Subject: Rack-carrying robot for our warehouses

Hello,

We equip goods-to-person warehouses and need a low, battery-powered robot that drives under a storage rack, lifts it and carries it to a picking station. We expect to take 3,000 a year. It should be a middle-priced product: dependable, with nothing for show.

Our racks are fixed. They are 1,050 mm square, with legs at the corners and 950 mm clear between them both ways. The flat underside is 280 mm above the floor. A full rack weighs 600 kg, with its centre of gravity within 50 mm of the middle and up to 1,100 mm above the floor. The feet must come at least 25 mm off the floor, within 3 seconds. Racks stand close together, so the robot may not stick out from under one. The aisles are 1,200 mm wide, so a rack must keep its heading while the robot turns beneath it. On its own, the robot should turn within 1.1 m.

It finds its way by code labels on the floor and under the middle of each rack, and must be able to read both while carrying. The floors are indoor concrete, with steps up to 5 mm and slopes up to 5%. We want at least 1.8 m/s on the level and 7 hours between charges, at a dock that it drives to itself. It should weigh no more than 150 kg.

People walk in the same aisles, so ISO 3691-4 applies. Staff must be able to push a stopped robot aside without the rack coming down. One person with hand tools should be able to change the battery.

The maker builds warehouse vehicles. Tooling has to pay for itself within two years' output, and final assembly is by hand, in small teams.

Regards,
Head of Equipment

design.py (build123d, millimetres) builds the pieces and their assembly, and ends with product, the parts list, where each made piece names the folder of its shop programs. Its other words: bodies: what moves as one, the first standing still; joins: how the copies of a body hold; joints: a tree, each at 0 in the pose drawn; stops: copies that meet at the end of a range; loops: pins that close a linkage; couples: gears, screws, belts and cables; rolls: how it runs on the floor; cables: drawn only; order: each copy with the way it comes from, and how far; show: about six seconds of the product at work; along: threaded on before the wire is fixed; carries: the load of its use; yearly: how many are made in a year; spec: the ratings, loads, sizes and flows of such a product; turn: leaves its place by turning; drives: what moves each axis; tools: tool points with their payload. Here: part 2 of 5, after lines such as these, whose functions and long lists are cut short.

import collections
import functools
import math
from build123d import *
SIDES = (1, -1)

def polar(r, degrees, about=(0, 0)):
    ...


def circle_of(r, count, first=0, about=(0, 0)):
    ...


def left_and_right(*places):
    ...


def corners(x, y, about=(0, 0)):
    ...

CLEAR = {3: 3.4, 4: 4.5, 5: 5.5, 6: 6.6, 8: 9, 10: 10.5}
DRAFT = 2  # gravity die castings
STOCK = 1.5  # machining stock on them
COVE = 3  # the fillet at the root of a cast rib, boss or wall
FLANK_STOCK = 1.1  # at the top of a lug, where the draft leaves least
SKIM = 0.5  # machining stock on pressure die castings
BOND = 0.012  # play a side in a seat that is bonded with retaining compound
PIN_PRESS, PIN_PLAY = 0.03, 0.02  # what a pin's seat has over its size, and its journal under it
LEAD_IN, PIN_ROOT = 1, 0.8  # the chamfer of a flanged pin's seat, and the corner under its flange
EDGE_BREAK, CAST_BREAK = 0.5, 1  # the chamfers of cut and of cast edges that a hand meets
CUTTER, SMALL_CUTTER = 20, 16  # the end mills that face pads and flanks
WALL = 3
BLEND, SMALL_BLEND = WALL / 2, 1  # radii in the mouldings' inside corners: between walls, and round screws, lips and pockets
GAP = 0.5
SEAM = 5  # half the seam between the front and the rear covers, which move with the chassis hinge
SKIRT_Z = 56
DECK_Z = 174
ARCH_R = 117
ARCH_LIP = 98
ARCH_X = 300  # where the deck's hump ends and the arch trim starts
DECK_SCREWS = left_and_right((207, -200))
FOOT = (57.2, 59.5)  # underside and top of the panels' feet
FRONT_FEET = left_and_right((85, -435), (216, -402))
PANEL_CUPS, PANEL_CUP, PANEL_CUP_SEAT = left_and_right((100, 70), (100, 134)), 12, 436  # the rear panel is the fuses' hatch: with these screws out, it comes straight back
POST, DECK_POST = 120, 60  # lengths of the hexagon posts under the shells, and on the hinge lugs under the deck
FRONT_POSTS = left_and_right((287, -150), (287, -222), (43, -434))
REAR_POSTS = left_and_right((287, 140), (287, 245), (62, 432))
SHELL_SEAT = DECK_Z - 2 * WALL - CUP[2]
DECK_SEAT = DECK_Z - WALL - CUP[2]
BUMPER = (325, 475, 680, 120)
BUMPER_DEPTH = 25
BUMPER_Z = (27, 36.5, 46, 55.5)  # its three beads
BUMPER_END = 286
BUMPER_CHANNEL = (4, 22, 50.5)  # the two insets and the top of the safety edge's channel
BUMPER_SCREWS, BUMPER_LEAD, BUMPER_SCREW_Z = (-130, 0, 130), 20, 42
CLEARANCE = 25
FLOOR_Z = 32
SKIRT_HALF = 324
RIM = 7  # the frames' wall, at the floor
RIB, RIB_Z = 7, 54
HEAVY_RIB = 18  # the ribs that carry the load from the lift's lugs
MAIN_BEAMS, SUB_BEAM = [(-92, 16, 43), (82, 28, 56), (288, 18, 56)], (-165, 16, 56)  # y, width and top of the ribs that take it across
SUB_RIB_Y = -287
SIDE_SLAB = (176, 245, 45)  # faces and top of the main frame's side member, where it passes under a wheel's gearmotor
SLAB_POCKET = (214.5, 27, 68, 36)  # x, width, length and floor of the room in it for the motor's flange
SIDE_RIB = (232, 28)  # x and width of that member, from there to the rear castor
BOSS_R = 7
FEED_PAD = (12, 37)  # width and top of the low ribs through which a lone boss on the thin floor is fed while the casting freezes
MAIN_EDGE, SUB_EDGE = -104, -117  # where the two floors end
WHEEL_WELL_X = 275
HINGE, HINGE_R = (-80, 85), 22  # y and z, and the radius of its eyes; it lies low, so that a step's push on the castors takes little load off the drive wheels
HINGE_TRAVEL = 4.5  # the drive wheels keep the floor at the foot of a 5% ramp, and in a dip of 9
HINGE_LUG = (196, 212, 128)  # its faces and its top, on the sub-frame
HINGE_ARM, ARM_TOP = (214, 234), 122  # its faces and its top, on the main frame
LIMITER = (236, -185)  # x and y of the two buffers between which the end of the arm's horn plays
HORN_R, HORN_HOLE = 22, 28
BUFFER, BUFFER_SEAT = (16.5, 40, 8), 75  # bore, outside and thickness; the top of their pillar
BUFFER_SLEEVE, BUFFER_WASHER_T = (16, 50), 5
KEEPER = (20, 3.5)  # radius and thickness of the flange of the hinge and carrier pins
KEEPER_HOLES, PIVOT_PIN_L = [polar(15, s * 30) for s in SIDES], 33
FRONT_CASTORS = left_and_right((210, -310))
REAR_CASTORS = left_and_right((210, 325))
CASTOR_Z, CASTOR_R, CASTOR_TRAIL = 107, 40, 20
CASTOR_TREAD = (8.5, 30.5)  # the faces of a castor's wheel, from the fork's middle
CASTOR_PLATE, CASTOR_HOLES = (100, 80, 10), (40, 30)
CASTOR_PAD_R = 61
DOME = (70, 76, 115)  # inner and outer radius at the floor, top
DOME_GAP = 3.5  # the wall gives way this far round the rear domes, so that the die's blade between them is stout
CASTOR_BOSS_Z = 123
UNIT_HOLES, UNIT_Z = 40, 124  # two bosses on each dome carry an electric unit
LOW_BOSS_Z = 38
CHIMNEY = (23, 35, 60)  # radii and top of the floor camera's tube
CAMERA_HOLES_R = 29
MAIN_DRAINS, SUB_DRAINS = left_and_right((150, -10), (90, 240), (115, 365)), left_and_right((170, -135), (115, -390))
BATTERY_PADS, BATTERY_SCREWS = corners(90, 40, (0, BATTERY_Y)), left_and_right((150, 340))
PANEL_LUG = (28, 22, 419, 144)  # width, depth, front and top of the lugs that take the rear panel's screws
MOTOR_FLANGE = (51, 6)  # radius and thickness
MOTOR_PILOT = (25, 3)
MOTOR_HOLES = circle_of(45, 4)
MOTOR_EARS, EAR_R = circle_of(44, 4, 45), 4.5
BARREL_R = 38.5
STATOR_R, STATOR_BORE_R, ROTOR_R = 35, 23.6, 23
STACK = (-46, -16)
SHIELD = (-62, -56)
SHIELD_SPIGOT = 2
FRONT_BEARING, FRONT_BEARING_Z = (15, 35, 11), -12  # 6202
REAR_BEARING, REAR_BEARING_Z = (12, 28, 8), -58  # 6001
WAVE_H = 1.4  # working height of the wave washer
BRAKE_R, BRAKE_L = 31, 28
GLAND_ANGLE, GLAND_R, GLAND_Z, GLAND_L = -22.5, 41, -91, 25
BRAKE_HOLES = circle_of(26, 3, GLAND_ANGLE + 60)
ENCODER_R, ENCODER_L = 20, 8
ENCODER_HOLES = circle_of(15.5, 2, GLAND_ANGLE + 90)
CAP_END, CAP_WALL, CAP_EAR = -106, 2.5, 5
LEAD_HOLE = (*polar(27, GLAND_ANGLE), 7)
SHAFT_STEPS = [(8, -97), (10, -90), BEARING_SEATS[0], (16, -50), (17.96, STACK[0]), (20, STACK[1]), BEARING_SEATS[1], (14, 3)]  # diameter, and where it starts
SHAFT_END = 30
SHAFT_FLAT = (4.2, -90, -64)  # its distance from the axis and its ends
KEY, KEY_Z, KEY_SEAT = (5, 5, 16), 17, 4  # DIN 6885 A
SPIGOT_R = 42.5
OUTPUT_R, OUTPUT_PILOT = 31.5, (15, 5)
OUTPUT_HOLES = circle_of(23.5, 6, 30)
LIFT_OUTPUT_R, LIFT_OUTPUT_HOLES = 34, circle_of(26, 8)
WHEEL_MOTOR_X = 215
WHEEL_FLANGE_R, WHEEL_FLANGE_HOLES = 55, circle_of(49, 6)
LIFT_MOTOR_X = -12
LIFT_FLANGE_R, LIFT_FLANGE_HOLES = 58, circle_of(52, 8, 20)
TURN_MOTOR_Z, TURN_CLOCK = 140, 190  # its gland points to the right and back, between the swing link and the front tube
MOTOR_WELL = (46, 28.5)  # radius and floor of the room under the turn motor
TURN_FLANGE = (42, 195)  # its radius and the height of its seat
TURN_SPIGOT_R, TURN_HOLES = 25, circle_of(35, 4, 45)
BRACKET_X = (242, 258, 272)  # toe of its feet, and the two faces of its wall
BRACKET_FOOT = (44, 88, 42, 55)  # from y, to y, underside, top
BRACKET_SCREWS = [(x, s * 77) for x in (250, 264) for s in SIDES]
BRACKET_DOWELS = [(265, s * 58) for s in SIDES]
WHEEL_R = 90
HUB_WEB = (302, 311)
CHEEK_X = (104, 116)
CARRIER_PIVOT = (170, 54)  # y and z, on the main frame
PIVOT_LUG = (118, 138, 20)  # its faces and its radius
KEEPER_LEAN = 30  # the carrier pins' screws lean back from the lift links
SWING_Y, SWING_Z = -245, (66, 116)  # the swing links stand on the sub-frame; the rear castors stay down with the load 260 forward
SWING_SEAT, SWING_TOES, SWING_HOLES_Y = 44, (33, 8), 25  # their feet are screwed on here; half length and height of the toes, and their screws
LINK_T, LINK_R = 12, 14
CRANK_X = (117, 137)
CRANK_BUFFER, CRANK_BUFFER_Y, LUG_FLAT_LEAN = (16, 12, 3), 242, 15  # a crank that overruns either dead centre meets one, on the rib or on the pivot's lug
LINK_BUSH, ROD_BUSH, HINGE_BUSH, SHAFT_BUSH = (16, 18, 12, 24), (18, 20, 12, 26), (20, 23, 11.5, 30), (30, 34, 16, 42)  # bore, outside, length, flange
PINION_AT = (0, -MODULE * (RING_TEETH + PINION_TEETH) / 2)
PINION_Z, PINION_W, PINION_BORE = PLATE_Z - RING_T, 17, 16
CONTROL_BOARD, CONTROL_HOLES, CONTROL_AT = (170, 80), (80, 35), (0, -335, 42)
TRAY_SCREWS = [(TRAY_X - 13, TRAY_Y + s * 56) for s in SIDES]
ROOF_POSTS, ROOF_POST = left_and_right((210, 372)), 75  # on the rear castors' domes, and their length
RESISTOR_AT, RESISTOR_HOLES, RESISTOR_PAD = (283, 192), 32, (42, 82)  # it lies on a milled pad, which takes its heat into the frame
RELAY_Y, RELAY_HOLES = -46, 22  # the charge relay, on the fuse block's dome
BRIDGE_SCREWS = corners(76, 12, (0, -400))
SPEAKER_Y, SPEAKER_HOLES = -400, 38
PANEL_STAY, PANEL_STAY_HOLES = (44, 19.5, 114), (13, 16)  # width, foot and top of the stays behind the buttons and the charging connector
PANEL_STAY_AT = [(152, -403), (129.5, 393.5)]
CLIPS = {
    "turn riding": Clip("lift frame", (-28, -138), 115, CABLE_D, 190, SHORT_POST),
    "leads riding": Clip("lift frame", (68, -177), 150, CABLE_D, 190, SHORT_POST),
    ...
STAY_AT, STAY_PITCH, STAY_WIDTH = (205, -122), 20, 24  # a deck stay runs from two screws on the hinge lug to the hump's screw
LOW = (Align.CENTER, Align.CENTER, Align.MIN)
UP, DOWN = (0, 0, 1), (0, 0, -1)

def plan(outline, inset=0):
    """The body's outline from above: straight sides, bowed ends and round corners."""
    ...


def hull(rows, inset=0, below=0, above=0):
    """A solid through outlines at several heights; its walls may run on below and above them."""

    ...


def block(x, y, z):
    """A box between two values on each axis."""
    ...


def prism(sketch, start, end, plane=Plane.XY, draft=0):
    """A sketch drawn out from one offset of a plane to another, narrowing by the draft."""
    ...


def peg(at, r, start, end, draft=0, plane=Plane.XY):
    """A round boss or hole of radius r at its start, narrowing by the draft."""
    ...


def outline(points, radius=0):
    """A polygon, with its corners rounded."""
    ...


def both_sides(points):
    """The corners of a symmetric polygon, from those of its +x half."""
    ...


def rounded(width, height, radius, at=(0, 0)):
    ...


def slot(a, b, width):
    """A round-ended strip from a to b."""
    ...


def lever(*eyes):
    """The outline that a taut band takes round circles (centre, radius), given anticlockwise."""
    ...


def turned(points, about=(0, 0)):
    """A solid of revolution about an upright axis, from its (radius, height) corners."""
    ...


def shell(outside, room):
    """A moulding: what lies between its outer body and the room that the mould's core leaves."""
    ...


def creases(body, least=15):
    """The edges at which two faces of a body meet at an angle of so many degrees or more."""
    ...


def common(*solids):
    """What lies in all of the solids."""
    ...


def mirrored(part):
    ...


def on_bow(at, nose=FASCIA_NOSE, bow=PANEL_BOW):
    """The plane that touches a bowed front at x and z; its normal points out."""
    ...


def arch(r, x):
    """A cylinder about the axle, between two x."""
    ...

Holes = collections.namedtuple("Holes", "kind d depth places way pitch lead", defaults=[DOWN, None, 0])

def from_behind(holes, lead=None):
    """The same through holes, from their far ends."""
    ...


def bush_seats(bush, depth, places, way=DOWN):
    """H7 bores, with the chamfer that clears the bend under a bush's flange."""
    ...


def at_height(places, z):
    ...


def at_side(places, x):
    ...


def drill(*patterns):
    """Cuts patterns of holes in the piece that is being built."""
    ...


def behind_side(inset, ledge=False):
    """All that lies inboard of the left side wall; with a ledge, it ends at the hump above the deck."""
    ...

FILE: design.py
@functools.cache
def arch_trim_form():
    lean, lip = math.radians(4.5), BUMPER[0]

    def body(inset):
        def circle(r, x, lean=0):
            return Face(Wire([Edge.make_circle(r / math.cos(lean), Plane((x - inset, 0, WHEEL_R), x_dir=(0, 1, 0), z_dir=(math.cos(lean), 0, math.sin(lean))))]))

        with BuildPart() as ring:
            loft([circle(ARCH_R + 12, ARCH_X - 12), circle(ARCH_R + 2, lip - 5.5, lean), circle(ARCH_LIP + 4 - 0.6 * inset, lip)], ruled=True)
            add(peg((0, WHEEL_R), ARCH_R - 0.1 - inset, ARCH_X - 3, 330, 1, Plane.YZ), mode=Mode.INTERSECT)
            add(peg((0, WHEEL_R), ARCH_LIP + inset, ARCH_X - 4, 330, -1, Plane.YZ), mode=Mode.SUBTRACT)
            low, seam = SKIRT_Z + inset, -SEAM - inset  # both ends have a wall, so that the mould shuts on the flat
            add(prism(outline([(-200, low), (seam, low), (seam, 300), (-200, 300)]), ARCH_X - 5, 335, Plane.YZ, 1), mode=Mode.INTERSECT)
            if inset:
                fillet(creases(ring, 40).filter_by_position(Axis.X, ARCH_X, 330), SMALL_BLEND)
        return ring.part

    with BuildPart() as flange:  # bonded behind the shell
        add(arch(ARCH_R + 10, (ARCH_X, 330)))
        add(arch(ARCH_R - 2, (ARCH_X, 330)), mode=Mode.SUBTRACT)
        add(block((0, 400), (-200, 0), (SKIRT_Z + 4, DECK_Z - 9)), mode=Mode.INTERSECT)
        add(behind_side(WALL + 0.05), mode=Mode.INTERSECT)
    with BuildPart() as outside:
        add(body(0))
        add(flange.part)
        add(behind_side(WALL + 2.2, ledge=True), mode=Mode.SUBTRACT)
    return outside.part, body(2.5)


def make_arch_trim():
    return shell(*arch_trim_form())


def make_mirrored_arch_trim():
    return mirrored(make_arch_trim())


def bumper_seat(inset=0, below=0, above=0):
    """The body of the frames' wall, on which the bumpers sit."""
    return hull([(z, tuple(size - BUMPER_DEPTH + lean for size in BUMPER)) for z, lean in ((CLEARANCE, GAP), (SKIRT_Z, -GAP))], inset, below, above)


def through_rim(x):
    """Where a bumper screw or lead enters the front wall from inside, square to its draft; z points inward."""
    inset = BUMPER_DEPTH + RIM - GAP - (BUMPER_SCREW_Z - FLOOR_Z) * math.tan(math.radians(DRAFT))
    return on_bow((x, BUMPER_SCREW_Z), BUMPER[1] - inset, BUMPER[2] - inset).location * Rot(180 + DRAFT, 0, 0)


@functools.cache
def bumper_form():
    outer, inner, top = BUMPER_CHANNEL
    with BuildPart() as outside:
        for low, high in zip(BUMPER_Z, BUMPER_Z[1:]):
            with BuildPart() as bead:
                add(prism(plan(BUMPER), low, high))
                fillet(bead.faces().sort_by(Axis.Z)[-1].edges(), 5.5 if high == BUMPER_Z[-1] else 3)
                fillet(bead.faces().sort_by(Axis.Z)[0].edges(), 4 if low == BUMPER_Z[0] else 3)
        add(prism(plan(BUMPER, 1.5), BUMPER_Z[0] + 4, BUMPER_Z[-1] - 6))
        add(block((-400, 400), (-BUMPER_END, 600), (0, 100)), mode=Mode.SUBTRACT)
        add(bumper_seat(), mode=Mode.SUBTRACT)
        add([prism(slot((0, 0), (0, 30), 6.5), -5, -11).moved(through_rim(x)) for x in (*BUMPER_SCREWS, BUMPER_LEAD)], mode=Mode.SUBTRACT)
    return outside.part, bumper_band(outer, inner, 0, top)


def bumper_band(outer, inner, low, top, short=0):
    """A band inside the bumper, between two insets and two heights."""
    with BuildPart() as band:
        with BuildSketch(Plane.XY.offset(low)):
            add(plan(BUMPER, outer))
            add(plan(BUMPER, inner), mode=Mode.SUBTRACT)
        extrude(amount=top - low)
        add(block((-400, 400), (-BUMPER_END - 4 - short, 600), (-1, 100)), mode=Mode.SUBTRACT)
    return band.part


def make_bumper():
    return shell(*bumper_form())


# ================================================================ chassis
def draft_gain(height):
    return height * math.tan(math.radians(DRAFT))


def coved(body, floor, way=1):
    """A rib, boss or lug with a fillet where it stands on a floor (1) or hangs under it (-1)."""
    box, root = body.bounding_box(), floor - 0.1 * way
    with BuildPart() as feature:
        add([body, block((box.min.X - 10, box.max.X + 10), (box.min.Y - 10, box.max.Y + 10), (root, root - 10 * way))])
        fillet([edge for face in feature.faces().filter_by_position(Axis.Z, root - 0.01, root + 0.01) for wire in face.inner_wires() for edge in wire.edges()], COVE)
        split(bisect_by=Plane.XY.offset(floor - 0.08 * way), keep=Keep.TOP if way > 0 else Keep.BOTTOM)
    return feature.part


def boss(at, top, r=BOSS_R, foot=FLOOR_Z - 1, cove=True):
    """A cast boss with stock on its top, which is faced down to top. Its foot lies 1 inside the floor."""
    way = math.copysign(1, top - foot)
    body = peg(at, r + draft_gain(abs(top - foot)), foot, top + way * STOCK, DRAFT)
    return coved(body, foot + way, way) if cove and abs(top - foot) > COVE else body


def rib(a, b, top=RIB_Z, width=RIB, foot=FLOOR_Z - 1):
    way = math.copysign(1, top - foot)
    return coved(prism(slot(a, b, width), foot, top, draft=DRAFT), foot + way, way)


def beam(y, width, top, half):
    return rib((-half + width / 2, y), (half - width / 2, y), top, width)


def feed_pads(places, x=None, y=None):
    """Low ribs from bosses to a thick place that lies at an x on their own side, at a y, or at both."""
    width, top = FEED_PAD
    return [rib(at, (math.copysign(x or at[0], at[0]), y or at[1]), top, width) for at in places]


def lug(profile, x, top, side):
    """A cast lug: a side view between two faces that lie at x at its top and lean out below."""
    gain = draft_gain(top - CLEARANCE)
    section = outline([(side * (x[0] - gain), CLEARANCE), (side * (x[1] + gain), CLEARANCE), (side * x[1], top), (side * x[0], top)])
    return common(prism(profile, -400, 400, Plane.YZ), prism(section, -500, 500, Plane.XZ))


def eye_on_foot(centre, r, y0, y1):
    """The side view of a lug: a round head on a spreading foot."""
    return lever((centre, r), ((y0, 0), 1), ((y1, 0), 1))


def face_down(*pads):
    """Faces the tops of bosses in the piece that is being built: (places, height, cutter)."""
    for places, z, cutter in pads:
        with Locations(*at_height(places, z)):
            Cylinder(cutter / 2, STOCK + 1, align=LOW, mode=Mode.SUBTRACT)


def flank_cut(flank):
    """What the end mill takes from a lug: (x of the face, the side that the cutter is on, y from, y to, z from, z to)."""
    x, side, y0, y1, z0, z1 = flank
    return prism(slot((x + side * CUTTER / 2, y0), (x + side * CUTTER / 2, y1), CUTTER), z0, z1)


def both_flanks(*flanks):
    return [(s * x, s * side, *rest) for x, side, *rest in flanks for s in SIDES]


@functools.cache
def chassis_tray():
    """Floor and wall of the whole chassis, from which both frames are cut."""
    gain = draft_gain(SKIRT_Z + 1 - FLOOR_Z)
    rooms = []
    for shape in (plan(BUMPER, BUMPER_DEPTH + RIM - GAP - gain), rounded(2 * (SKIRT_HALF - RIM + gain), 2 * (BUMPER_END - RIM), 6)):
        with BuildPart() as room:
            add(prism(shape, SKIRT_Z + 1, FLOOR_Z, draft=DRAFT))
            fillet(room.faces().sort_by(Axis.Z)[0].edges(), COVE)
        rooms.append(room.part)
    with BuildPart() as tray:
        add(bumper_seat())
        add(prism(rounded(2 * SKIRT_HALF, 2 * BUMPER_END - 1, 2), CLEARANCE, SKIRT_Z, draft=DRAFT))
        add(rooms, mode=Mode.SUBTRACT)
        add([arch(ARCH_LIP, (s * (WHEEL_WELL_X - 5), s * 400)) & block((s * WHEEL_WELL_X, s * 400), (-200, 200), (0, 200)) for s in SIDES], mode=Mode.SUBTRACT)
    return tray.part


def castor_screws(castors):
    return [at for centre in castors for at in corners(*CASTOR_HOLES, centre)]


def unit_screws(castors):
    return [(x + s * UNIT_HOLES, y) for x, y in castors for s in SIDES]


def add_domes(castors):
    """Adds the domes under which the castors swivel to the frame that is being built."""
    inner, outer, top = DOME
    add([coved(peg(at, outer, FLOOR_Z - 1, top, DRAFT), FLOOR_Z) for at in castors])
    add([boss(at, CASTOR_BOSS_Z - STOCK, 9, top - 1) for at in castor_screws(castors)] + [boss(at, UNIT_Z, BOSS_R, top - 1) for at in unit_screws(castors)])
    add([peg(at, inner, CLEARANCE - 1, CASTOR_Z + 1, DRAFT) for at in castors], mode=Mode.SUBTRACT)
    add([boss(at, CASTOR_Z, CASTOR_PAD_R - 1, CASTOR_Z + 2) for at in castors])


def castor_holes(castors):
    return Holes("tap through", 8, CASTOR_BOSS_Z - CASTOR_Z, at_height(castor_screws(castors), CASTOR_BOSS_Z))


def rim_holes(turn):
    """The holes for a bumper's screws and lead, drilled from outside."""
    planes = [(Plane(turn * through_rim(x)), CLEAR[5] if x in BUMPER_SCREWS else 7) for x in (*BUMPER_SCREWS, BUMPER_LEAD)]
    return [Holes("drill", d, RIM + 1, [plane.offset(-RIM).origin], plane.z_dir) for plane, d in planes]


def drains(places, top, under):
    return Holes("drill", CLEAR[6], top - under, at_height(places, top))


def floor_plan(edge, end):
    """The outline of a frame's underside: the chassis from the frame's edge at the hinge to its rear (1) or front (-1) end."""
    well = end * math.sqrt(ARCH_LIP**2 - (WHEEL_R - CLEARANCE) ** 2)
    with BuildSketch() as sketch:
        add([plan(BUMPER, BUMPER_DEPTH - GAP), rounded(2 * SKIRT_HALF, 2 * BUMPER_END - 1, 2)])
        add(outline(both_sides([edge, (edge[0], well), (400, well), (400, end * 600)][::end])), mode=Mode.INTERSECT)
    return sketch.sketch


def from_below(patterns):
    """The holes that come out under a frame, from there, with their edges broken."""
    return [from_behind(holes, EDGE_BREAK) for holes in patterns if holes.places[0][2] - holes.depth == CLEARANCE]


def break_underside(floor, mouths, holes):
    """Breaks the edges under the frame that is being built: its outline, the mouths (places, radius) of its cored hollows, and its holes."""
    low, high = CLEARANCE - GAP, CLEARANCE + CAST_BREAK + 1
    with BuildPart(mode=Mode.PRIVATE) as waste:
        add(block((-400, 400), (-600, 600), (low, high)))
        add(prism(Face(floor.wire().offset_2d(1, kind=Kind.INTERSECTION)), high, low, draft=45), mode=Mode.SUBTRACT)
    add(waste.part, mode=Mode.SUBTRACT)
    add([peg(at, r + CAST_BREAK + GAP, low, high, 45) for places, r in mouths for at in places], mode=Mode.SUBTRACT)
    drill(*from_below(holes))


def cross_holes(holes, out=1):
    """A pattern across the robot and its mirror image, both drilled from outside (1) or from inside (-1)."""
    return [holes._replace(places=[(s * x, y, z) for x, y, z in holes.places], way=(-s * out, 0, 0)) for s in SIDES]


def keeper_screws(pivot, lean=0):
    """Where the screws of a flanged pin stand, in y and z."""
    return [tuple(Vector(pivot) + Vector(across, up).rotate(Axis.Z, -lean))[:2] for up, across in KEEPER_HOLES]


def pivot_holes(pivot, faces, lean=0):
    """The reamed seat of a flanged pin, and the threads for its two screws."""
    inner, outer = faces
    return [*cross_holes(Holes("ream", HINGE_BUSH[0], outer - inner, at_side([pivot], outer), lead=LEAD_IN)),
            *cross_holes(Holes("tap", 5, 10, at_side(keeper_screws(pivot, lean), outer)))]


def swung(point, degrees):
    """Where a point of the sub-frame lies, in y and z, when its nose has dropped by so many degrees."""
    return tuple(Vector(HINGE) + (Vector(point) - Vector(HINGE)).rotate(Axis.Z, degrees))[:2]


def panel_stay_screws(k):
    (x, y), (out, half) = PANEL_STAY_AT[k], PANEL_STAY_HOLES
    return left_and_right(*[(x + out, y + s * half) for s in SIDES])


def clip_bosses(body):
    """Where the cable clips of a casting are screwed on, or their posts."""
    return [(*clip.at, clip.boss) for clip in CLIPS.values() if clip.body == body]


def clip_pads(body):
    return [([(x, y) for x, y, z in clip_bosses(body) if z == top], top, SMALL_CUTTER) for top in sorted({z for *_, z in clip_bosses(body)})]


ABOUT_TURN = Rot(0, 0, 180)
SHELL_POST_Z, DECK_POST_Z = SHELL_SEAT - POST, DECK_SEAT - DECK_POST
RELAY_SCREWS = [(REAR_CASTORS[0][0] + s * RELAY_HOLES, REAR_CASTORS[0][1] + RELAY_Y) for s in SIDES]
DOME_BOSSES = BATTERY_SCREWS + RELAY_SCREWS + ROOF_POSTS
RESISTOR_SCREWS = left_and_right(*[(RESISTOR_AT[0], RESISTOR_AT[1] + s * RESISTOR_HOLES) for s in SIDES])
CAMERA_SCREWS = circle_of(CAMERA_HOLES_R, 4)
BRACKET_PADS = corners(256, 69)
BRACKET_PAD, BRACKET_CUTS = (40, 64), corners(BRACKET_X[0] + 18.5, 66)  # what the cutter clears for a drive bracket's foot
PANEL_LUG_FACE = PANEL_CUP_SEAT - WALL
PANEL_LUG_CUTS = [[(x + s * PANEL_LUG[0] / 2, PANEL_LUG_FACE + CUTTER / 2) for s in SIDES] for x, _ in PANEL_CUPS[:2]]
PANEL_LEDGE = SKIRT_Z + 0.2
POST_CUTTER = 12
PIVOT_TOP = CARRIER_PIVOT[1] + PIVOT_LUG[2] + 2
BUFFER_Z = (BUFFER_SEAT + BUFFER[2], BUFFER_SEAT + BUFFER_SLEEVE[1] - BUFFER[2])  # the two faces that the horn meets
HORN_ENDS = (LIMITER[1] - HORN_R - 4, LIMITER[1] + HORN_R + 2)
HORN_UNDER, HORN_OVER = ([swung((y, z), -s * HINGE_TRAVEL) for y in HORN_ENDS] for z, s in zip(BUFFER_Z, SIDES))  # each lies flat on its buffer
ARM_THROAT = [(MAIN_EDGE - 4, BUFFER_SEAT + 5), (MAIN_EDGE - 0.5, CLEARANCE - 1)]
EYE_LEDGE = HINGE[1] - HINGE_R - 8  # where the hinge's eyes lie side by side, their flanks are milled down to here
MAIN_PADS = [(REAR_POSTS, SHELL_POST_Z, POST_CUTTER), (BATTERY_PADS + left_and_right(*TRAY_SCREWS), LOW_BOSS_Z, SMALL_CUTTER), (panel_stay_screws(1), FOOT[0], CUTTER),
             *clip_pads("main frame"), (unit_screws(REAR_CASTORS) + DOME_BOSSES, UNIT_Z, CUTTER)]
MAIN_FLANKS = both_flanks((HINGE_ARM[0], -1, HORN_ENDS[0], HINGE[0] + HINGE_R + 12, EYE_LEDGE, ARM_TOP),
                          (HINGE_ARM[1], 1, HINGE[0] - 40, HINGE[0] + HINGE_R + 4, HINGE[1] - KEEPER[0] - 1, ARM_TOP),
                          *[(x, side, CARRIER_PIVOT[0] - 26, CARRIER_PIVOT[0] + 26, FLOOR_Z + 1, PIVOT_TOP) for x, side in zip(PIVOT_LUG, (-1, 1))])
MAIN_HOLES = [
    Holes("tap", 5, 10, at_height(REAR_POSTS, SHELL_POST_Z)),
    Holes("tap", 5, 11, at_height(unit_screws(REAR_CASTORS) + DOME_BOSSES, UNIT_Z)),
    Holes("tap through", 5, LOW_BOSS_Z - CLEARANCE, at_height(RESISTOR_SCREWS + left_and_right(*TRAY_SCREWS) + clip_pads("main frame")[0][0], LOW_BOSS_Z)),
    Holes("tap", 5, 9, [at for at in clip_bosses("main frame") if at[2] > LOW_BOSS_Z]),
    Holes("tap", 4, 10, at_height(CAMERA_SCREWS, CHIMNEY[2])),
    Holes("tap through", 8, BRACKET_FOOT[2] - CLEARANCE, at_height(left_and_right(*BRACKET_SCREWS), BRACKET_FOOT[2])),
    Holes("ream", 5.98, 10, at_height(left_and_right(*BRACKET_DOWELS), BRACKET_FOOT[2])),
]
MAIN_DRAIN_HOLES = drains(MAIN_DRAINS, FLOOR_Z, CLEARANCE)
MAIN_CORNER = (WHEEL_WELL_X - 0.5, MAIN_EDGE)
MAIN_MOUTHS = [(REAR_CASTORS, DOME[0]), ([(0, 0)], CHIMNEY[0] - draft_gain(CHIMNEY[2] + STOCK + 1 - CLEARANCE))]
MAIN_JIG_HOLES = [
    castor_holes(REAR_CASTORS),
    *pivot_holes(HINGE, HINGE_ARM),
    *pivot_holes(CARRIER_PIVOT, PIVOT_LUG[:2], KEEPER_LEAN),
    Holes("tap through", 5, PANEL_LUG_FACE - PANEL_LUG[2], [(x, PANEL_LUG_FACE, z) for x, z in PANEL_CUPS], (0, -1, 0)),
    *rim_holes(ABOUT_TURN),
    Holes("tap", 5, 11, at_height(panel_stay_screws(1), FOOT[0])),  # too near the domes for the mill's collet
]


def hinge_arm_profile():
    """The side view of a hinge arm: its eye, the buttress down to the side member, and the horn."""
    y, z = HINGE
    with BuildSketch() as sketch:
        add(lever((HINGE, HINGE_R), ((y - 4, ARM_TOP - 19), 18), ((HORN_ENDS[1] + 4, HORN_OVER[1][1] - 8), 8)))
        add(outline([*HORN_OVER[::-1], *HORN_UNDER, *ARM_THROAT, (y + 45, CLEARANCE - 1), (y + 44, SIDE_SLAB[2] - 1), (y + HINGE_R + 2, BUFFER_SEAT), (y + HINGE_R - 1, z + 3)]))
        add(outline([*HORN_UNDER, *ARM_THROAT, (HORN_ENDS[0], CLEARANCE - 1)]), mode=Mode.SUBTRACT)
    return sketch.sketch


def hinge_arm(side):
    x, y = side * LIMITER[0], LIMITER[1]
    with BuildPart() as arm:
        add(lug(hinge_arm_profile(), (HINGE_ARM[0] - FLANK_STOCK, HINGE_ARM[1] + FLANK_STOCK), ARM_TOP, side))
        split(bisect_by=Plane((0, y, BUFFER_Z[0]), z_dir=(0, 1, -math.tan(math.radians(DRAFT)))), keep=Keep.TOP)
        add(common(peg((x, y), HORN_R + 1.2, BUFFER_Z[0], BUFFER_Z[1], DRAFT), prism(outline([*HORN_UNDER, *HORN_OVER[::-1]]), -400, 400, Plane.YZ)))
        add(peg((x, y), HORN_HOLE / 2 + 1, BUFFER_Z[1], BUFFER_Z[0], DRAFT), mode=Mode.SUBTRACT)
    return arm.part


def pivot_lug_profile():
    """The side view of a carrier pivot's lug, with the flat that takes the crank's buffer."""
    (y, z), r, half = CARRIER_PIVOT, PIVOT_LUG[2], CRANK_BUFFER[1] / 2
    with BuildSketch() as sketch:
        add(eye_on_foot(CARRIER_PIVOT, r, y - 24, y + 24))
        add(Pos(y, z) * Rot(0, 0, -LUG_FLAT_LEAN) * outline(both_sides([(half + 3, r - 7), (half, r + GAP)])))
    return sketch.sketch


def side_slab(side):
    (inner, outer, top), front, rear = SIDE_SLAB, MAIN_EDGE + 1, MAIN_BEAMS[1][0] + 10
    edge = [(HINGE_LUG[0] - 4, front), (outer, front), (outer, rear), (inner, rear), (inner, front + 45), (HINGE_LUG[0] - 4, front + 30)]  # it keeps clear of the front lift link
    return coved(prism(outline([(side * x, y) for x, y in edge][::side], 5), FLOOR_Z - 1, top, draft=DRAFT), FLOOR_Z)

@functools.cache
def main_frame_casting():
    (pocket_x, *pocket, pocket_z), (lug_width, lug_depth, lug_y, lug_top) = SLAB_POCKET, PANEL_LUG
    front, middle, rear = MAIN_BEAMS
    with BuildPart() as round_domes:
        add([peg(at, DOME[1] + DOME_GAP, FLOOR_Z + GAP, SKIRT_Z + 1, -DRAFT) for at in REAR_CASTORS])
        fillet(round_domes.edges().group_by(Axis.Z)[0], COVE)
    with BuildPart() as frame:
        add(chassis_tray())
        add(round_domes.part, mode=Mode.SUBTRACT)
        add([side_slab(s) for s in SIDES] + [coved(prism(rounded(36, 39, 4, at), FLOOR_Z - 1, BRACKET_FOOT[2] + STOCK, draft=DRAFT), FLOOR_Z) for at in BRACKET_PADS])
        add([beam(*front, SIDE_RIB[0]), beam(*middle, BRACKET_X[0] - 3), beam(*rear, REAR_CASTORS[0][0] - 40)])
        add(prism(outline(both_sides([MAIN_CORNER, (MAIN_CORNER[0], 60), (400, 60), (400, 600)])), CLEARANCE, SKIRT_Z + 1, draft=DRAFT), mode=Mode.INTERSECT)
        for s in SIDES:
            add([rib((s * SIDE_RIB[0], middle[0] + 8), (s * SIDE_RIB[0], rear[0] - 16), width=SIDE_RIB[1]), rib(*[(s * sum(PIVOT_LUG[:2]) / 2, y) for y in (middle[0], rear[0])], width=HEAVY_RIB)])
            add(coved(lug(pivot_lug_profile(), (PIVOT_LUG[0] - FLANK_STOCK, PIVOT_LUG[1] + FLANK_STOCK), PIVOT_TOP, s), FLOOR_Z))
            add(hinge_arm(s))
            add(prism(rounded(*pocket, 4, (s * pocket_x, 0)), SIDE_SLAB[2] + 0.5, pocket_z, draft=10), mode=Mode.SUBTRACT)
        add(coved(peg((0, 0), CHIMNEY[1] + 1, FLOOR_Z - 1, CHIMNEY[2] + STOCK, DRAFT), FLOOR_Z))
        add(peg((0, 0), CHIMNEY[0], CHIMNEY[2] + STOCK + 1, CLEARANCE - 1, DRAFT), mode=Mode.SUBTRACT)
        add([boss(at, z) for places, z, _ in MAIN_PADS[:-1] for at in places])
        add([coved(prism(rounded(*RESISTOR_PAD, CUTTER / 2, at), FLOOR_Z - 1, LOW_BOSS_Z + STOCK, draft=DRAFT), FLOOR_Z) for at in left_and_right(RESISTOR_AT)])
        add([prism(rounded(lug_width, lug_depth, 5, (x, lug_y + lug_depth / 2)), FLOOR_Z - 1, lug_top, draft=DRAFT) for x, _ in PANEL_CUPS[:2]])
        add(feed_pads(REAR_POSTS[:4] + left_and_right(*TRAY_SCREWS, RESISTOR_AT, CLIPS["left rear"].at), x=SIDE_RIB[0]))
        add(feed_pads([CLIPS[name].at for name in ("left wheel", "right wheel", "turn standing")], y=middle[0]) + feed_pads(BATTERY_PADS[2:], y=rear[0]))
        add(feed_pads(REAR_POSTS[4:] + BATTERY_PADS[:2] + panel_stay_screws(1)[:2], PANEL_CUPS[0][0], lug_y + lug_depth / 2 - COVE) + feed_pads(panel_stay_screws(1)[2:], y=panel_stay_screws(1)[0][1]))
        add_domes(REAR_CASTORS)
        add([boss(at, UNIT_Z, BOSS_R, DOME[2] - 1) for at in DOME_BOSSES])
    return frame.part


def make_main_frame():
    with BuildPart() as frame:
        add(main_frame_casting())
        face_down(*MAIN_PADS, ([(0, 0)], CHIMNEY[2], 2 * CHIMNEY[1] + 8))
        add([prism(rounded(*BRACKET_PAD, CUTTER / 2, at), BRACKET_FOOT[2], SKIRT_Z + 1) for at in BRACKET_CUTS], mode=Mode.SUBTRACT)
        add([prism(rounded(*RESISTOR_PAD, CUTTER / 2, at), LOW_BOSS_Z, LOW_BOSS_Z + STOCK + 1) for at in left_and_right(RESISTOR_AT)], mode=Mode.SUBTRACT)
        add([peg(at, CASTOR_PAD_R, CASTOR_Z, CASTOR_Z - STOCK - 1) for at in REAR_CASTORS], mode=Mode.SUBTRACT)
        add([flank_cut(flank) for flank in MAIN_FLANKS] + [prism(slot(*ends, CUTTER), PANEL_LEDGE, PANEL_LUG[3] + 1) for ends in PANEL_LUG_CUTS], mode=Mode.SUBTRACT)
        drill(*MAIN_HOLES, *MAIN_JIG_HOLES, MAIN_DRAIN_HOLES)
        break_underside(floor_plan(MAIN_CORNER, 1), MAIN_MOUTHS, [*MAIN_HOLES, MAIN_DRAIN_HOLES])
    return frame.part


CONTROL_SCREWS = corners(*CONTROL_HOLES, CONTROL_AT[:2])
SPEAKER_SCREWS = left_and_right((SPEAKER_HOLES, SPEAKER_Y))
STAY_SCREWS = left_and_right(*[(STAY_AT[0], STAY_AT[1] + s * STAY_PITCH / 2) for s in SIDES])
SWING_X = sum(CHEEK_X) / 2
SWING_PADS = [[(s * SWING_X, SWING_Y + t * SWING_HOLES_Y) for t in SIDES] for s in SIDES]  # the two screws of each foot
SWING_SCREWS = [at for pad in SWING_PADS for at in pad]
WALL_BOSSES = FRONT_FEET + panel_stay_screws(0)[2:]  # these grow out of the frame's wall
SUB_PADS = [(FRONT_POSTS, SHELL_POST_Z, POST_CUTTER), (DECK_SCREWS, DECK_POST_Z, SMALL_CUTTER), (FRONT_FEET + panel_stay_screws(0), FOOT[0], CUTTER),
            (BRIDGE_SCREWS + SPEAKER_SCREWS, LOW_BOSS_Z, SMALL_CUTTER), *clip_pads("sub-frame"), (CONTROL_SCREWS, CONTROL_AT[2], SMALL_CUTTER), (unit_screws(FRONT_CASTORS), UNIT_Z, CUTTER)]
PILLAR_R, PILLAR_WEB = BUFFER[1] / 2 + 1, 32
PILLAR_CORE = (13, 52)  # radius and top of the pocket that is cored into it from below
SUB_FLANKS = both_flanks((HINGE_LUG[1], 1, HORN_ENDS[0] + 4, HINGE[0] + HINGE_R + 2, BUFFER_SEAT, HINGE_LUG[2] + 1),
                         (HINGE_LUG[1], 1, SUB_EDGE - 20, HINGE[0] + HINGE_R + 2, EYE_LEDGE, BUFFER_SEAT + 1))
SUB_HOLES = [
    Holes("tap", 5, 11, at_height(unit_screws(FRONT_CASTORS), UNIT_Z)),
    Holes("tap", 5, 10, at_height(FRONT_POSTS, SHELL_POST_Z) + at_height(DECK_SCREWS, DECK_POST_Z)),
    Holes("tap", 5, 11, at_height(STAY_SCREWS, HINGE_LUG[2])),
    Holes("tap through", 5, LOW_BOSS_Z - CLEARANCE, at_height(BRIDGE_SCREWS + SPEAKER_SCREWS + clip_pads("sub-frame")[0][0], LOW_BOSS_Z)),
    Holes("tap", 5, 9, [at for at in clip_bosses("sub-frame") if at[2] > LOW_BOSS_Z]),
    Holes("tap through", 6, SWING_SEAT - CLEARANCE, at_height(SWING_SCREWS, SWING_SEAT)),
    Holes("tap", 4, 10, at_height(CONTROL_SCREWS, CONTROL_AT[2])),
    Holes("tap through", 10, BUFFER_SEAT - PILLAR_CORE[1], at_height(left_and_right(LIMITER), BUFFER_SEAT)),
    Holes("drill", CLEAR[8], FLOOR_Z - CLEARANCE, [(x, SPEAKER_Y, FLOOR_Z) for x in (-14, 0, 14)]),  # for the speaker's sound
]
SUB_DRAIN_HOLES = drains(SUB_DRAINS, FLOOR_Z, CLEARANCE)
SUB_CORNER = (WHEEL_WELL_X + 2.5, SUB_EDGE)
SUB_MOUTHS = [(FRONT_CASTORS, DOME[0]), (left_and_right(LIMITER), PILLAR_CORE[0])]
SUB_JIG_HOLES = [
    castor_holes(FRONT_CASTORS),
    *cross_holes(bush_seats(HINGE_BUSH, HINGE_LUG[1] - HINGE_LUG[0] + 3, at_side([HINGE], HINGE_LUG[1]))),
    *rim_holes(Location()),
    Holes("tap", 5, 11, at_height(FRONT_FEET + panel_stay_screws(0), FOOT[0])),  # too near the domes for the mill's collet
]


def hinge_lug_profile():
    """The side view of a hinge lug: a web from the castor's dome, and the eye that reaches back over the main frame."""
    top, dome = HINGE_LUG[2], FRONT_CASTORS[0][1] + DOME[0] + 1
    with BuildSketch() as sketch:
        add(lever((HINGE, HINGE_R), ((STAY_AT[1] + 12, top - 6), 6), ((STAY_AT[1] - 18, top - 6), 6), ((dome + 6, BUFFER_SEAT - 8), 6), ((SUB_EDGE - 20, EYE_LEDGE + 8), 6)))
        add(outline([(dome, CLEARANCE - 1), (SUB_EDGE + 0.5, CLEARANCE - 1), (SUB_EDGE + 4, HINGE[1] - HINGE_R), (dome, BUFFER_SEAT - 8)]))
    return sketch.sketch


@functools.cache
def sub_frame_casting():
    with BuildPart() as frame:
        add(chassis_tray())
        add(prism(outline(both_sides([(400, -600), (400, -60), (SUB_CORNER[0], -60), SUB_CORNER])), CLEARANCE, SKIRT_Z + 1, draft=DRAFT), mode=Mode.INTERSECT)
        add([beam(*SUB_BEAM, HINGE_LUG[1]), rib((-140, SUB_RIB_Y), (140, SUB_RIB_Y), 50)])
        for s in SIDES:
            add(lug(hinge_lug_profile(), (HINGE_LUG[0], HINGE_LUG[1] + FLANK_STOCK), HINGE_LUG[2] + 1, s))
            add(rib(*[(s * STAY_AT[0], y) for y in (SUB_EDGE - 18, FRONT_CASTORS[0][1] + DOME[1] + 2)], FLOOR_Z + 5, 28))  # the web's foot
            add(boss((s * LIMITER[0], LIMITER[1]), BUFFER_SEAT, PILLAR_R))
            add(rib(*[(s * x, LIMITER[1]) for x in (HINGE_LUG[1], LIMITER[0])], BUFFER_SEAT - 1, PILLAR_WEB))  # joins the buffers' pillar to the web
            add([rib((s * SWING_X, SUB_BEAM[0]), (s * SWING_X, SUB_RIB_Y), SWING_SEAT - 1, LINK_T), rib((s * SWING_X, SWING_Y), (s * 160, -275), SWING_SEAT - 1.5, HEAVY_RIB)])
        add([rib(*ends, SWING_SEAT + STOCK, HEAVY_RIB + 1) for ends in SWING_PADS])
        add([boss(at, z, cove=at not in WALL_BOSSES + DECK_SCREWS) for places, z, _ in SUB_PADS[:-2] for at in places] + [boss(at, CONTROL_AT[2], 4.2) for at in CONTROL_SCREWS])
        add(feed_pads(FRONT_POSTS[:4] + left_and_right(CLIPS["left side"].at), x=STAY_AT[0]) + feed_pads(left_and_right(CLIPS["left front"].at), x=SWING_X))
        add(feed_pads([CLIPS["leads standing"].at], y=SUB_RIB_Y) + feed_pads(panel_stay_screws(0)[:2], y=PANEL_STAY_AT[0][1] - PANEL_STAY_HOLES[1] / 2))
        add(feed_pads(BRIDGE_SCREWS[:2] + SPEAKER_SCREWS + FRONT_POSTS[4:], *BRIDGE_SCREWS[2]))
        add_domes(FRONT_CASTORS)
        add([peg(at, PILLAR_CORE[0], CLEARANCE - 1, PILLAR_CORE[1], 2 * DRAFT) for at in left_and_right(LIMITER)], mode=Mode.SUBTRACT)
    return frame.part


def make_sub_frame():
    with BuildPart() as frame:
        add(sub_frame_casting())
        face_down(*SUB_PADS, (left_and_right(LIMITER), BUFFER_SEAT, 2 * PILLAR_R + 2))
        add([peg(at, CASTOR_PAD_R, CASTOR_Z, CASTOR_Z - STOCK - 1) for at in FRONT_CASTORS], mode=Mode.SUBTRACT)
        add([flank_cut(flank) for flank in SUB_FLANKS] + [prism(slot(*ends, CUTTER), SWING_SEAT, SWING_SEAT + STOCK + 1) for ends in SWING_PADS], mode=Mode.SUBTRACT)
        add(peg(PINION_AT, *MOTOR_WELL, FLOOR_Z + 1), mode=Mode.SUBTRACT)
        drill(*SUB_HOLES, *SUB_JIG_HOLES, SUB_DRAIN_HOLES)
        break_underside(floor_plan(SUB_CORNER, -1), SUB_MOUTHS, [*SUB_HOLES, SUB_DRAIN_HOLES])
    return frame.part


KEEPER_DRILLING = Holes("drill", CLEAR[5], KEEPER[1], at_height(KEEPER_HOLES, KEEPER[1]))


def pivot_pin_profile(stock=0):
    """The (radius, z) corners of a hinge or carrier pin; its flange seats on z = 0."""
    r, (flange, thick) = (HINGE_BUSH[0] - PIN_PLAY) / 2, KEEPER
    return [(r - 1, -PIVOT_PIN_L), (r + stock, 1 + stock - PIVOT_PIN_L), (r + stock, stock - PIN_ROOT), (r + PIN_ROOT, 0), (flange, 0), (flange, thick)]


def make_pivot_pin():
    with BuildPart() as pin:
        add(turned([(0, -PIVOT_PIN_L), *pivot_pin_profile(), (0, KEEPER[1])]))
        drill(KEEPER_DRILLING)
    return pin.part


def make_castor_plate():
    width, length, thick = CASTOR_PLATE
    with BuildPart() as plate:
        add(prism(rounded(width, length, 10), 0, -thick))
        add(turned([(0, -thick), (30, -thick), (30, -14), (26, -14), (26, -17), (0, -17)]))  # the swivel's upper race
        drill(Holes("drill", CLEAR[8], thick, at_height(corners(*CASTOR_HOLES), 0)))
    return plate.part


def make_castor_fork():
    axle = (CASTOR_TRAIL, CASTOR_R - CASTOR_Z)
    with BuildPart() as fork:
        add(turned([(0, -17.05), (26.05, -17.05), (26.05, -14.5), (32, -14.5), (32, -24), (0, -24)]))
        add(prism(lever((axle, 14), ((22, -22), 1.5), ((-22, -22), 1.5)), -8, 8, Plane.YZ))
        add(peg(axle, 7.5, -CASTOR_TREAD[1], CASTOR_TREAD[1], plane=Plane.YZ))
    return fork.part


def make_castor_wheel():
    """One of a castor's twin wheels."""
    (inner, outer), bore = CASTOR_TREAD, 7.55
    with BuildPart() as wheel:
        with BuildSketch(Plane.XY) as section:
            add(outline([(inner, bore), (outer, bore), (outer, CASTOR_R), (inner, CASTOR_R)]))
            fillet(section.vertices().group_by(Axis.Y)[-1], 3)
        revolve(axis=Axis.X)
    return wheel.part


# ================================================================ servo motor
def eared_body(r, ear, start, end, draft):
    """A barrel with four ears for the cap's screws."""
    with BuildPart() as body:
        add(peg((0, 0), r, start, end, draft))
        add([prism(slot((0.7 * x, 0.7 * y), (x, y), 2 * ear), start, end, draft=draft) for x, y in MOTOR_EARS])
    return body.part


HOUSING_HOLES = [Holes("drill", CLEAR[5], MOTOR_FLANGE[1], at_height(MOTOR_HOLES, 0)), Holes("tap", 4, 11, at_height(MOTOR_EARS, SHIELD[1]), UP)]
HOUSING_BORE = [(STATOR_R + 0.02, SHIELD[1] - 1), (STATOR_R + 0.02, STACK[1]), (FRONT_BEARING[1] / 2 + BOND, FRONT_BEARING_Z), (FRONT_BEARING[1] / 2 + BOND, FRONT_BEARING_Z + FRONT_BEARING[2])]


@functools.cache
def motor_housing_casting():
    (flange, thick), (pilot, proud), rear = MOTOR_FLANGE, MOTOR_PILOT, SHIELD[1] - 1
    seat, bottom = HOUSING_BORE[3]
    with BuildPart() as housing:
        add(peg((0, 0), flange, -thick, 1, 3))
        add(peg((0, 0), pilot + 1, 0, proud + 1, 3))
        add(eared_body(BARREL_R + 0.9, EAR_R + 0.9, -thick, rear, 1))
        add(turned([(0, rear - 1), (STATOR_R - 0.7, rear - 1), (STATOR_R - 2, -thick - 1), (STATOR_R - 3, -thick), (seat + 5.5, -thick), (seat + 4.5, FRONT_BEARING_Z),
                    (seat - 0.7, FRONT_BEARING_Z), (seat - 1.2, bottom - 0.7), (13, bottom - 0.7), (12.7, proud + 2), (0, proud + 2)]), mode=Mode.SUBTRACT)
    return housing.part


def make_motor_housing():
    (stator, rear), (_, shoulder), (seat, mouth), (_, bottom) = HOUSING_BORE
    pilot, proud = MOTOR_PILOT
    with BuildPart() as housing:
        add(motor_housing_casting())
        add(turned([(0, proud), (pilot - 0.52, proud), (pilot - 0.02, proud - 0.5), (pilot - 0.02, 0), (60, 0), (60, 9), (0, 9)]), mode=Mode.SUBTRACT)
        add(turned([(0, -70), (60, -70), (60, SHIELD[1]), (stator + 0.5, SHIELD[1]), (stator, SHIELD[1] + 0.5), (stator, shoulder), (0, shoulder)]), mode=Mode.SUBTRACT)
        add(turned([(0, mouth - 0.5), (seat + 1, mouth - 0.5), (seat, mouth + 0.5), (seat, bottom), (0, bottom)]), mode=Mode.SUBTRACT)
        drill(*HOUSING_HOLES)
    return housing.part


SHIELD_T = SHIELD[1] - SHIELD[0]
SHIELD_HOLES = [Holes("drill", CLEAR[4], SHIELD_T, at_height(MOTOR_EARS, SHIELD[0]), UP), Holes("tap through", 4, SHIELD_T, at_height(BRAKE_HOLES, SHIELD[0]), UP),
                Holes("drill", LEAD_HOLE[2], SHIELD_T, [(*LEAD_HOLE[:2], SHIELD[0])], UP)]
SHIELD_HUB = REAR_BEARING_Z + REAR_BEARING[2]
SHIELD_SEAT_R = REAR_BEARING[1] / 2 + BOND  # the ring slides in, and is bonded under the wave washer's preload


@functools.cache
def motor_shield_casting():
    (back, front), seat, bottom = SHIELD, REAR_BEARING[1] / 2, REAR_BEARING_Z - WAVE_H
    with BuildPart() as shield:
        add(eared_body(BARREL_R + 0.2, EAR_R + 0.2, back - SKIM, front + SKIM, 2))
        add(turned([(31.5, front), (STATOR_R + 0.7, front), (STATOR_R + 0.5, front + SHIELD_SPIGOT), (32, front + SHIELD_SPIGOT)]))
        add(turned([(seat + 4.5, front - GAP), (STATOR_R - 3.6, front - GAP), (STATOR_R - 3.4, front + 1), (seat + 4.5, front + 1)]), mode=Mode.SUBTRACT)
        add(peg((0, 0), seat + 4.6, front - 1, SHIELD_HUB, 3))
        add(turned([(0, SHIELD_HUB + 1), (seat - 0.4, SHIELD_HUB + 1), (seat - 1, bottom + SKIM), (10.7, bottom + SKIM), (10.4, back - 2), (0, back - 2)]), mode=Mode.SUBTRACT)
    return shield.part


def make_motor_shield():
    (back, front), seat, spigot = SHIELD, SHIELD_SEAT_R, STATOR_R - 0.01
    with BuildPart() as shield:
        add(motor_shield_casting())
        add(peg((0, 0), 60, back, back - 2), mode=Mode.SUBTRACT)
        add(turned([(spigot, front), (60, front), (60, front + 3), (spigot - 1.5, front + 3), (spigot, front + SHIELD_SPIGOT - 0.5)]), mode=Mode.SUBTRACT)
        add(turned([(0, SHIELD_HUB + 0.5), (seat + 1, SHIELD_HUB + 0.5), (seat, SHIELD_HUB - 0.5), (seat, REAR_BEARING_Z - WAVE_H), (0, REAR_BEARING_Z - WAVE_H)]), mode=Mode.SUBTRACT)
        drill(*SHIELD_HOLES)
    return shield.part


CAP_DRAFT = 1.5
GLAND = Rot(0, 0, GLAND_ANGLE) * Pos(GLAND_R, 0, GLAND_Z) * Rot(0, 90 + CAP_DRAFT, 0)
MOTOR_CAP_HOLES = [Holes("tap through", 16, 6.5, [GLAND.position], -Plane(GLAND).z_dir, 1.5)]


@functools.cache
def motor_cap_form():
    mouth = SHIELD[0]
    boss_r = GLAND_R + (mouth - GLAND_Z) * math.tan(math.radians(CAP_DRAFT))

    def body(wall, boss_wall):
        with BuildPart() as cup:
            add(peg((0, 0), BARREL_R - wall, mouth, CAP_END + wall, CAP_DRAFT))
            fillet(cup.faces().sort_by(Axis.Z)[0].edges(), 4 - wall)
            add(prism(rounded(16, 24 - 2 * wall, 2, (boss_r - boss_wall - 8, 0)), mouth, CAP_END + wall + 1, draft=CAP_DRAFT).rotate(Axis.Z, GLAND_ANGLE))
        return cup.part

    with BuildPart() as outside:
        add(body(0, 0))
        add([prism(slot((0.8 * x, 0.8 * y), (x, y), 2 * EAR_R), mouth, mouth - CAP_EAR, draft=3) for x, y in MOTOR_EARS])
        add([peg(at, CLEAR[4] / 2, mouth + GAP, mouth - CAP_EAR - GAP, -2) for at in MOTOR_EARS], mode=Mode.SUBTRACT)
    return outside.part, body(CAP_WALL, 5)


def make_motor_cap():
    with BuildPart() as cap:
        add(shell(*motor_cap_form()))
        drill(*MOTOR_CAP_HOLES)
    return cap.part


def motor_shaft_profile():
    """The shaft's (radius, z) corners, with a chamfer wherever a ring is pushed on."""
    ends = [z for _, z in SHAFT_STEPS[1:]] + [SHAFT_END]
    collar = max(range(len(ends)), key=lambda k: SHAFT_STEPS[k][0])
    points = []
    for k, ((d, start), end) in enumerate(zip(SHAFT_STEPS, ends)):
        r = d / 2 - (0.01 if k == len(ends) - 1 else 0)
        points += [(r - 0.4, start), (r, start + 0.4)] if k < collar else [(r, start)]
        points += [(r, end - 0.4), (r - 0.4, end)] if k > collar else [(r, end)]
    return points


def make_motor_shaft():
    profile = motor_shaft_profile()
    with BuildPart() as shaft:
        add(turned([(0, profile[0][1]), *profile, (0, SHAFT_END)]))
        with BuildSketch(Plane.YZ.offset(KEY_SEAT)):
            with Locations((0, KEY_Z)):
                SlotOverall(KEY[2], KEY[0], rotation=90)
        extrude(amount=KEY[1], mode=Mode.SUBTRACT)
        add(block((SHAFT_FLAT[0], 10), (-10, 10), SHAFT_FLAT[1:]), mode=Mode.SUBTRACT)  # drives the brake's hub
    return shaft.part


def make_stator():
    low, top = STACK
    outer, inner = STATOR_R - 2.8, STATOR_BORE_R + 1
    with BuildPart() as stator:
        add(turned([(inner, low - 7), (outer - 1, low - 7), (outer, low - 6), (outer, low), (STATOR_R, low), (STATOR_R, top), (outer, top), (outer, top + 7), (inner, top + 7),
                    (inner, top), (STATOR_BORE_R, top), (STATOR_BORE_R, low), (inner, low)]))
        with BuildSketch(Plane.XY.offset(low)):
            with PolarLocations(STATOR_BORE_R, 12):
                Rectangle(2, 2)  # the slots' mouths
        extrude(amount=top - low, mode=Mode.SUBTRACT)
    return stator.part


def make_rotor():
    with BuildPart() as rotor:
        with BuildSketch(Plane.XY.offset(STACK[0])):
            Circle(ROTOR_R)
            Circle(9, mode=Mode.SUBTRACT)
            with PolarLocations(ROTOR_R, 10):
                Rectangle(5, 1.5, mode=Mode.SUBTRACT)  # between the magnets
        extrude(amount=STACK[1] - STACK[0])
    return rotor.part


BRAKE_END = SHIELD[0] - BRAKE_L


def make_brake_body():
    face = SHIELD[0]
    with BuildPart() as brake:
        add(turned([(11, face), (BRAKE_R, face), (BRAKE_R, face - 3), (22.5, face - 3), (22.5, face - 8), (BRAKE_R, face - 8), (BRAKE_R, BRAKE_END), (9.5, BRAKE_END),
                    (9.5, face - 7.6), (22, face - 7.6), (22, face - 3.2), (11, face - 3.2)]))
        add([peg(at, 3.6, face - 2, face - 9) for at in BRAKE_HOLES])  # spacer sleeves
        drill(Holes("drill", CLEAR[4], BRAKE_L, at_height(BRAKE_HOLES, BRAKE_END), UP), Holes("tap through", 3, 7, at_height(ENCODER_HOLES, BRAKE_END), UP))
        add(prism(slot(LEAD_HOLE[:2], polar(40, GLAND_ANGLE), LEAD_HOLE[2]), face, BRAKE_END), mode=Mode.SUBTRACT)  # the way for the stator's leads
    return brake.part


def make_brake_disc():
    face = SHIELD[0]
    with BuildPart() as disc:
        add(turned([(0, face - 3.25), (21.5, face - 3.25), (21.5, face - 7.55), (9, face - 7.55), (9, face - 17), (0, face - 17)]))
        add(common(peg((0, 0), 5 + BOND, face, BRAKE_END), block((-6, SHAFT_FLAT[0] + BOND), (-6, 6), (face, BRAKE_END))), mode=Mode.SUBTRACT)
    return disc.part


def make_lead_bush():
    r, flange = LEAD_HOLE[2] / 2 - 0.1, SHIELD[1] - GAP
    return turned([(2.3, SHIELD[0]), (r, SHIELD[0]), (r, flange), (4.2, flange), (4.2, flange + 1), (2.3, flange + 1)], LEAD_HOLE[:2])


def make_encoder_reader():
    with BuildPart() as reader:
        add(turned([(10.5, BRAKE_END), (ENCODER_R, BRAKE_END), (ENCODER_R, BRAKE_END - ENCODER_L), (0, BRAKE_END - ENCODER_L), (0, BRAKE_END - 7.3), (10.5, BRAKE_END - 7.3)]))
        drill(Holes("drill", CLEAR[3], ENCODER_L, at_height(ENCODER_HOLES, BRAKE_END - ENCODER_L), UP))
    return reader.part


def make_encoder_ring():
    return turned([(4 + BOND, BRAKE_END), (5, BRAKE_END), (5, BRAKE_END - 0.5), (10, BRAKE_END - 0.5), (10, BRAKE_END - 6), (4 + BOND, BRAKE_END - 6)])


# ================================================================ reducers
# Like the motor's, their axis is z; the motor's flange seats at 0.
# Each is bought whole, and drawn as housing, input and output without its gears, bearings and seals
WHEEL_REDUCER = (BRACKET_X[1] - WHEEL_MOTOR_X, HUB_WEB[0] - WHEEL_MOTOR_X)  # the seat of its flange, and its output face
LIFT_REDUCER = (CHEEK_X[0] - LIFT_MOTOR_X, CRANK_X[0] - LIFT_MOTOR_X)
TURN_REDUCER = (TURN_FLANGE[1] - TURN_MOTOR_Z, PINION_Z - TURN_MOTOR_Z)
ADAPTER_T, FLANGE_T, INPUT_END = 10, 10, 36
INPUT_R, SUN_R, SUN_END = 15, 6, 48
SET_SCREW = Location(Plane((-13, 0, KEY_Z), z_dir=(-1, 0, 0)))  # opposite the key


def reducer_housing(seat, nose, body_r, flange_r, spigot_r, holes, d, output_r):
    pilot, proud = MOTOR_PILOT
    with BuildPart() as housing:
        add(turned([(pilot + 0.5, 0), (MOTOR_FLANGE[0], 0), (MOTOR_FLANGE[0], ADAPTER_T), (body_r, ADAPTER_T), (body_r, seat - FLANGE_T), (flange_r, seat - FLANGE_T), (flange_r, seat),
                    (spigot_r - 0.02, seat), (spigot_r - 0.02, nose - 1), (spigot_r - 1, nose), (output_r + 0.05, nose), (output_r + 0.05, INPUT_END + 0.95), (INPUT_R + 0.05, INPUT_END + 0.95),
                    (INPUT_R + 0.05, proud + 0.5), (pilot, proud + 0.5), (pilot, 0.5)]))
        drill(Holes("tap through", 5, ADAPTER_T + 3, at_height(MOTOR_HOLES, 0), UP), Holes("tap through", d, FLANGE_T + 3, at_height(holes, seat)),
              Holes("drill", 7, body_r - INPUT_R + 2, [(-body_r, 0, KEY_Z)], (1, 0, 0)))  # the way to the set screw
    return housing.part


SUN_ROOM = [(0, SUN_END + 0.1), (SUN_R + 0.05, SUN_END + 0.1), (SUN_R + 0.05, INPUT_END + 1)]


def flange_output(face, r, holes):
    """The planet carrier, with its flange to the outside."""
    pilot, proud = OUTPUT_PILOT
    with BuildPart() as output:
        add(turned([*SUN_ROOM, (r, INPUT_END + 1), (r, face), (pilot - 0.02, face), (pilot - 0.02, face + proud - 0.5), (pilot - 0.5, face + proud), (0, face + proud)]))
        drill(Holes("tap through", 8, 16, at_height(holes, face)))
    return output.part


def make_reducer_input():
    """The sun gear and its hub, which takes the motor's keyed shaft."""
    with BuildPart() as hub:
        add(turned([(7.5, 4), (INPUT_R, 4), (INPUT_R, INPUT_END), (SUN_R, INPUT_END), (SUN_R, SUN_END), (0, SUN_END), (0, SHAFT_END + 1), (7, SHAFT_END + 1), (7, 4.5)]))
        add(block((0, KEY_SEAT + KEY[1] + 0.3), (-KEY[0] / 2 - 0.01, KEY[0] / 2 + 0.01), (3, SHAFT_END + 1)), mode=Mode.SUBTRACT)
        drill(Holes("tap through", 5, INPUT_R - 5, [(-INPUT_R, 0, KEY_Z)], (1, 0, 0)))
    return hub.part


def make_wheel_reducer_housing():
    seat, face = WHEEL_REDUCER
    return reducer_housing(seat, face - 4, SPIGOT_R, WHEEL_FLANGE_R, SPIGOT_R, WHEEL_FLANGE_HOLES, 6, OUTPUT_R)


def make_wheel_reducer_output():
    return flange_output(WHEEL_REDUCER[1], OUTPUT_R, OUTPUT_HOLES)


def make_lift_reducer_housing():
    seat, face = LIFT_REDUCER
    return reducer_housing(seat, face - 1.5, LIFT_FLANGE_R - 0.5, LIFT_FLANGE_R, SPIGOT_R, LIFT_FLANGE_HOLES, 6, LIFT_OUTPUT_R)


def make_lift_reducer_output():
    return flange_output(LIFT_REDUCER[1], LIFT_OUTPUT_R, LIFT_OUTPUT_HOLES)


def make_turn_reducer_housing():
    seat, face = TURN_REDUCER
    return reducer_housing(seat, face - 1, 31, TURN_FLANGE[0], TURN_SPIGOT_R, TURN_HOLES, 5, 16)

def make_turn_reducer_output():
    face, r = TURN_REDUCER[1], PINION_BORE / 2 - 0.01
    end = face + PINION_W - 0.5
    with BuildPart() as output:
        add(turned([*SUN_ROOM, (16, INPUT_END + 1), (16, face - 1), (11, face - 1), (11, face), (r, face), (r, end - 0.5), (r - 0.5, end), (0, end)]))
        add(block((0, r + 2), (-KEY[0] / 2 + 0.01, KEY[0] / 2 - 0.01), (face, end - 1)))  # its key, drawn in one with the shaft
        drill(Holes("tap through", 5, 13, [(0, 0, end)]))
    return output.part


# ================================================================ drive wheels
BRACKET_HOLES = [Holes("drill", CLEAR[6], BRACKET_X[2] - BRACKET_X[1], [(BRACKET_X[1], y, WHEEL_R + z) for y, z in WHEEL_FLANGE_HOLES], (1, 0, 0))]
FOOT_HOLES = [Holes("drill", CLEAR[8], BRACKET_FOOT[3] - BRACKET_FOOT[2], at_height(BRACKET_SCREWS, BRACKET_FOOT[2]), UP), Holes("ream", 6.02, 11, at_height(BRACKET_DOWELS, BRACKET_FOOT[2]), UP)]
FOOT_SEAT = 66  # the feet's tops are milled outside this y
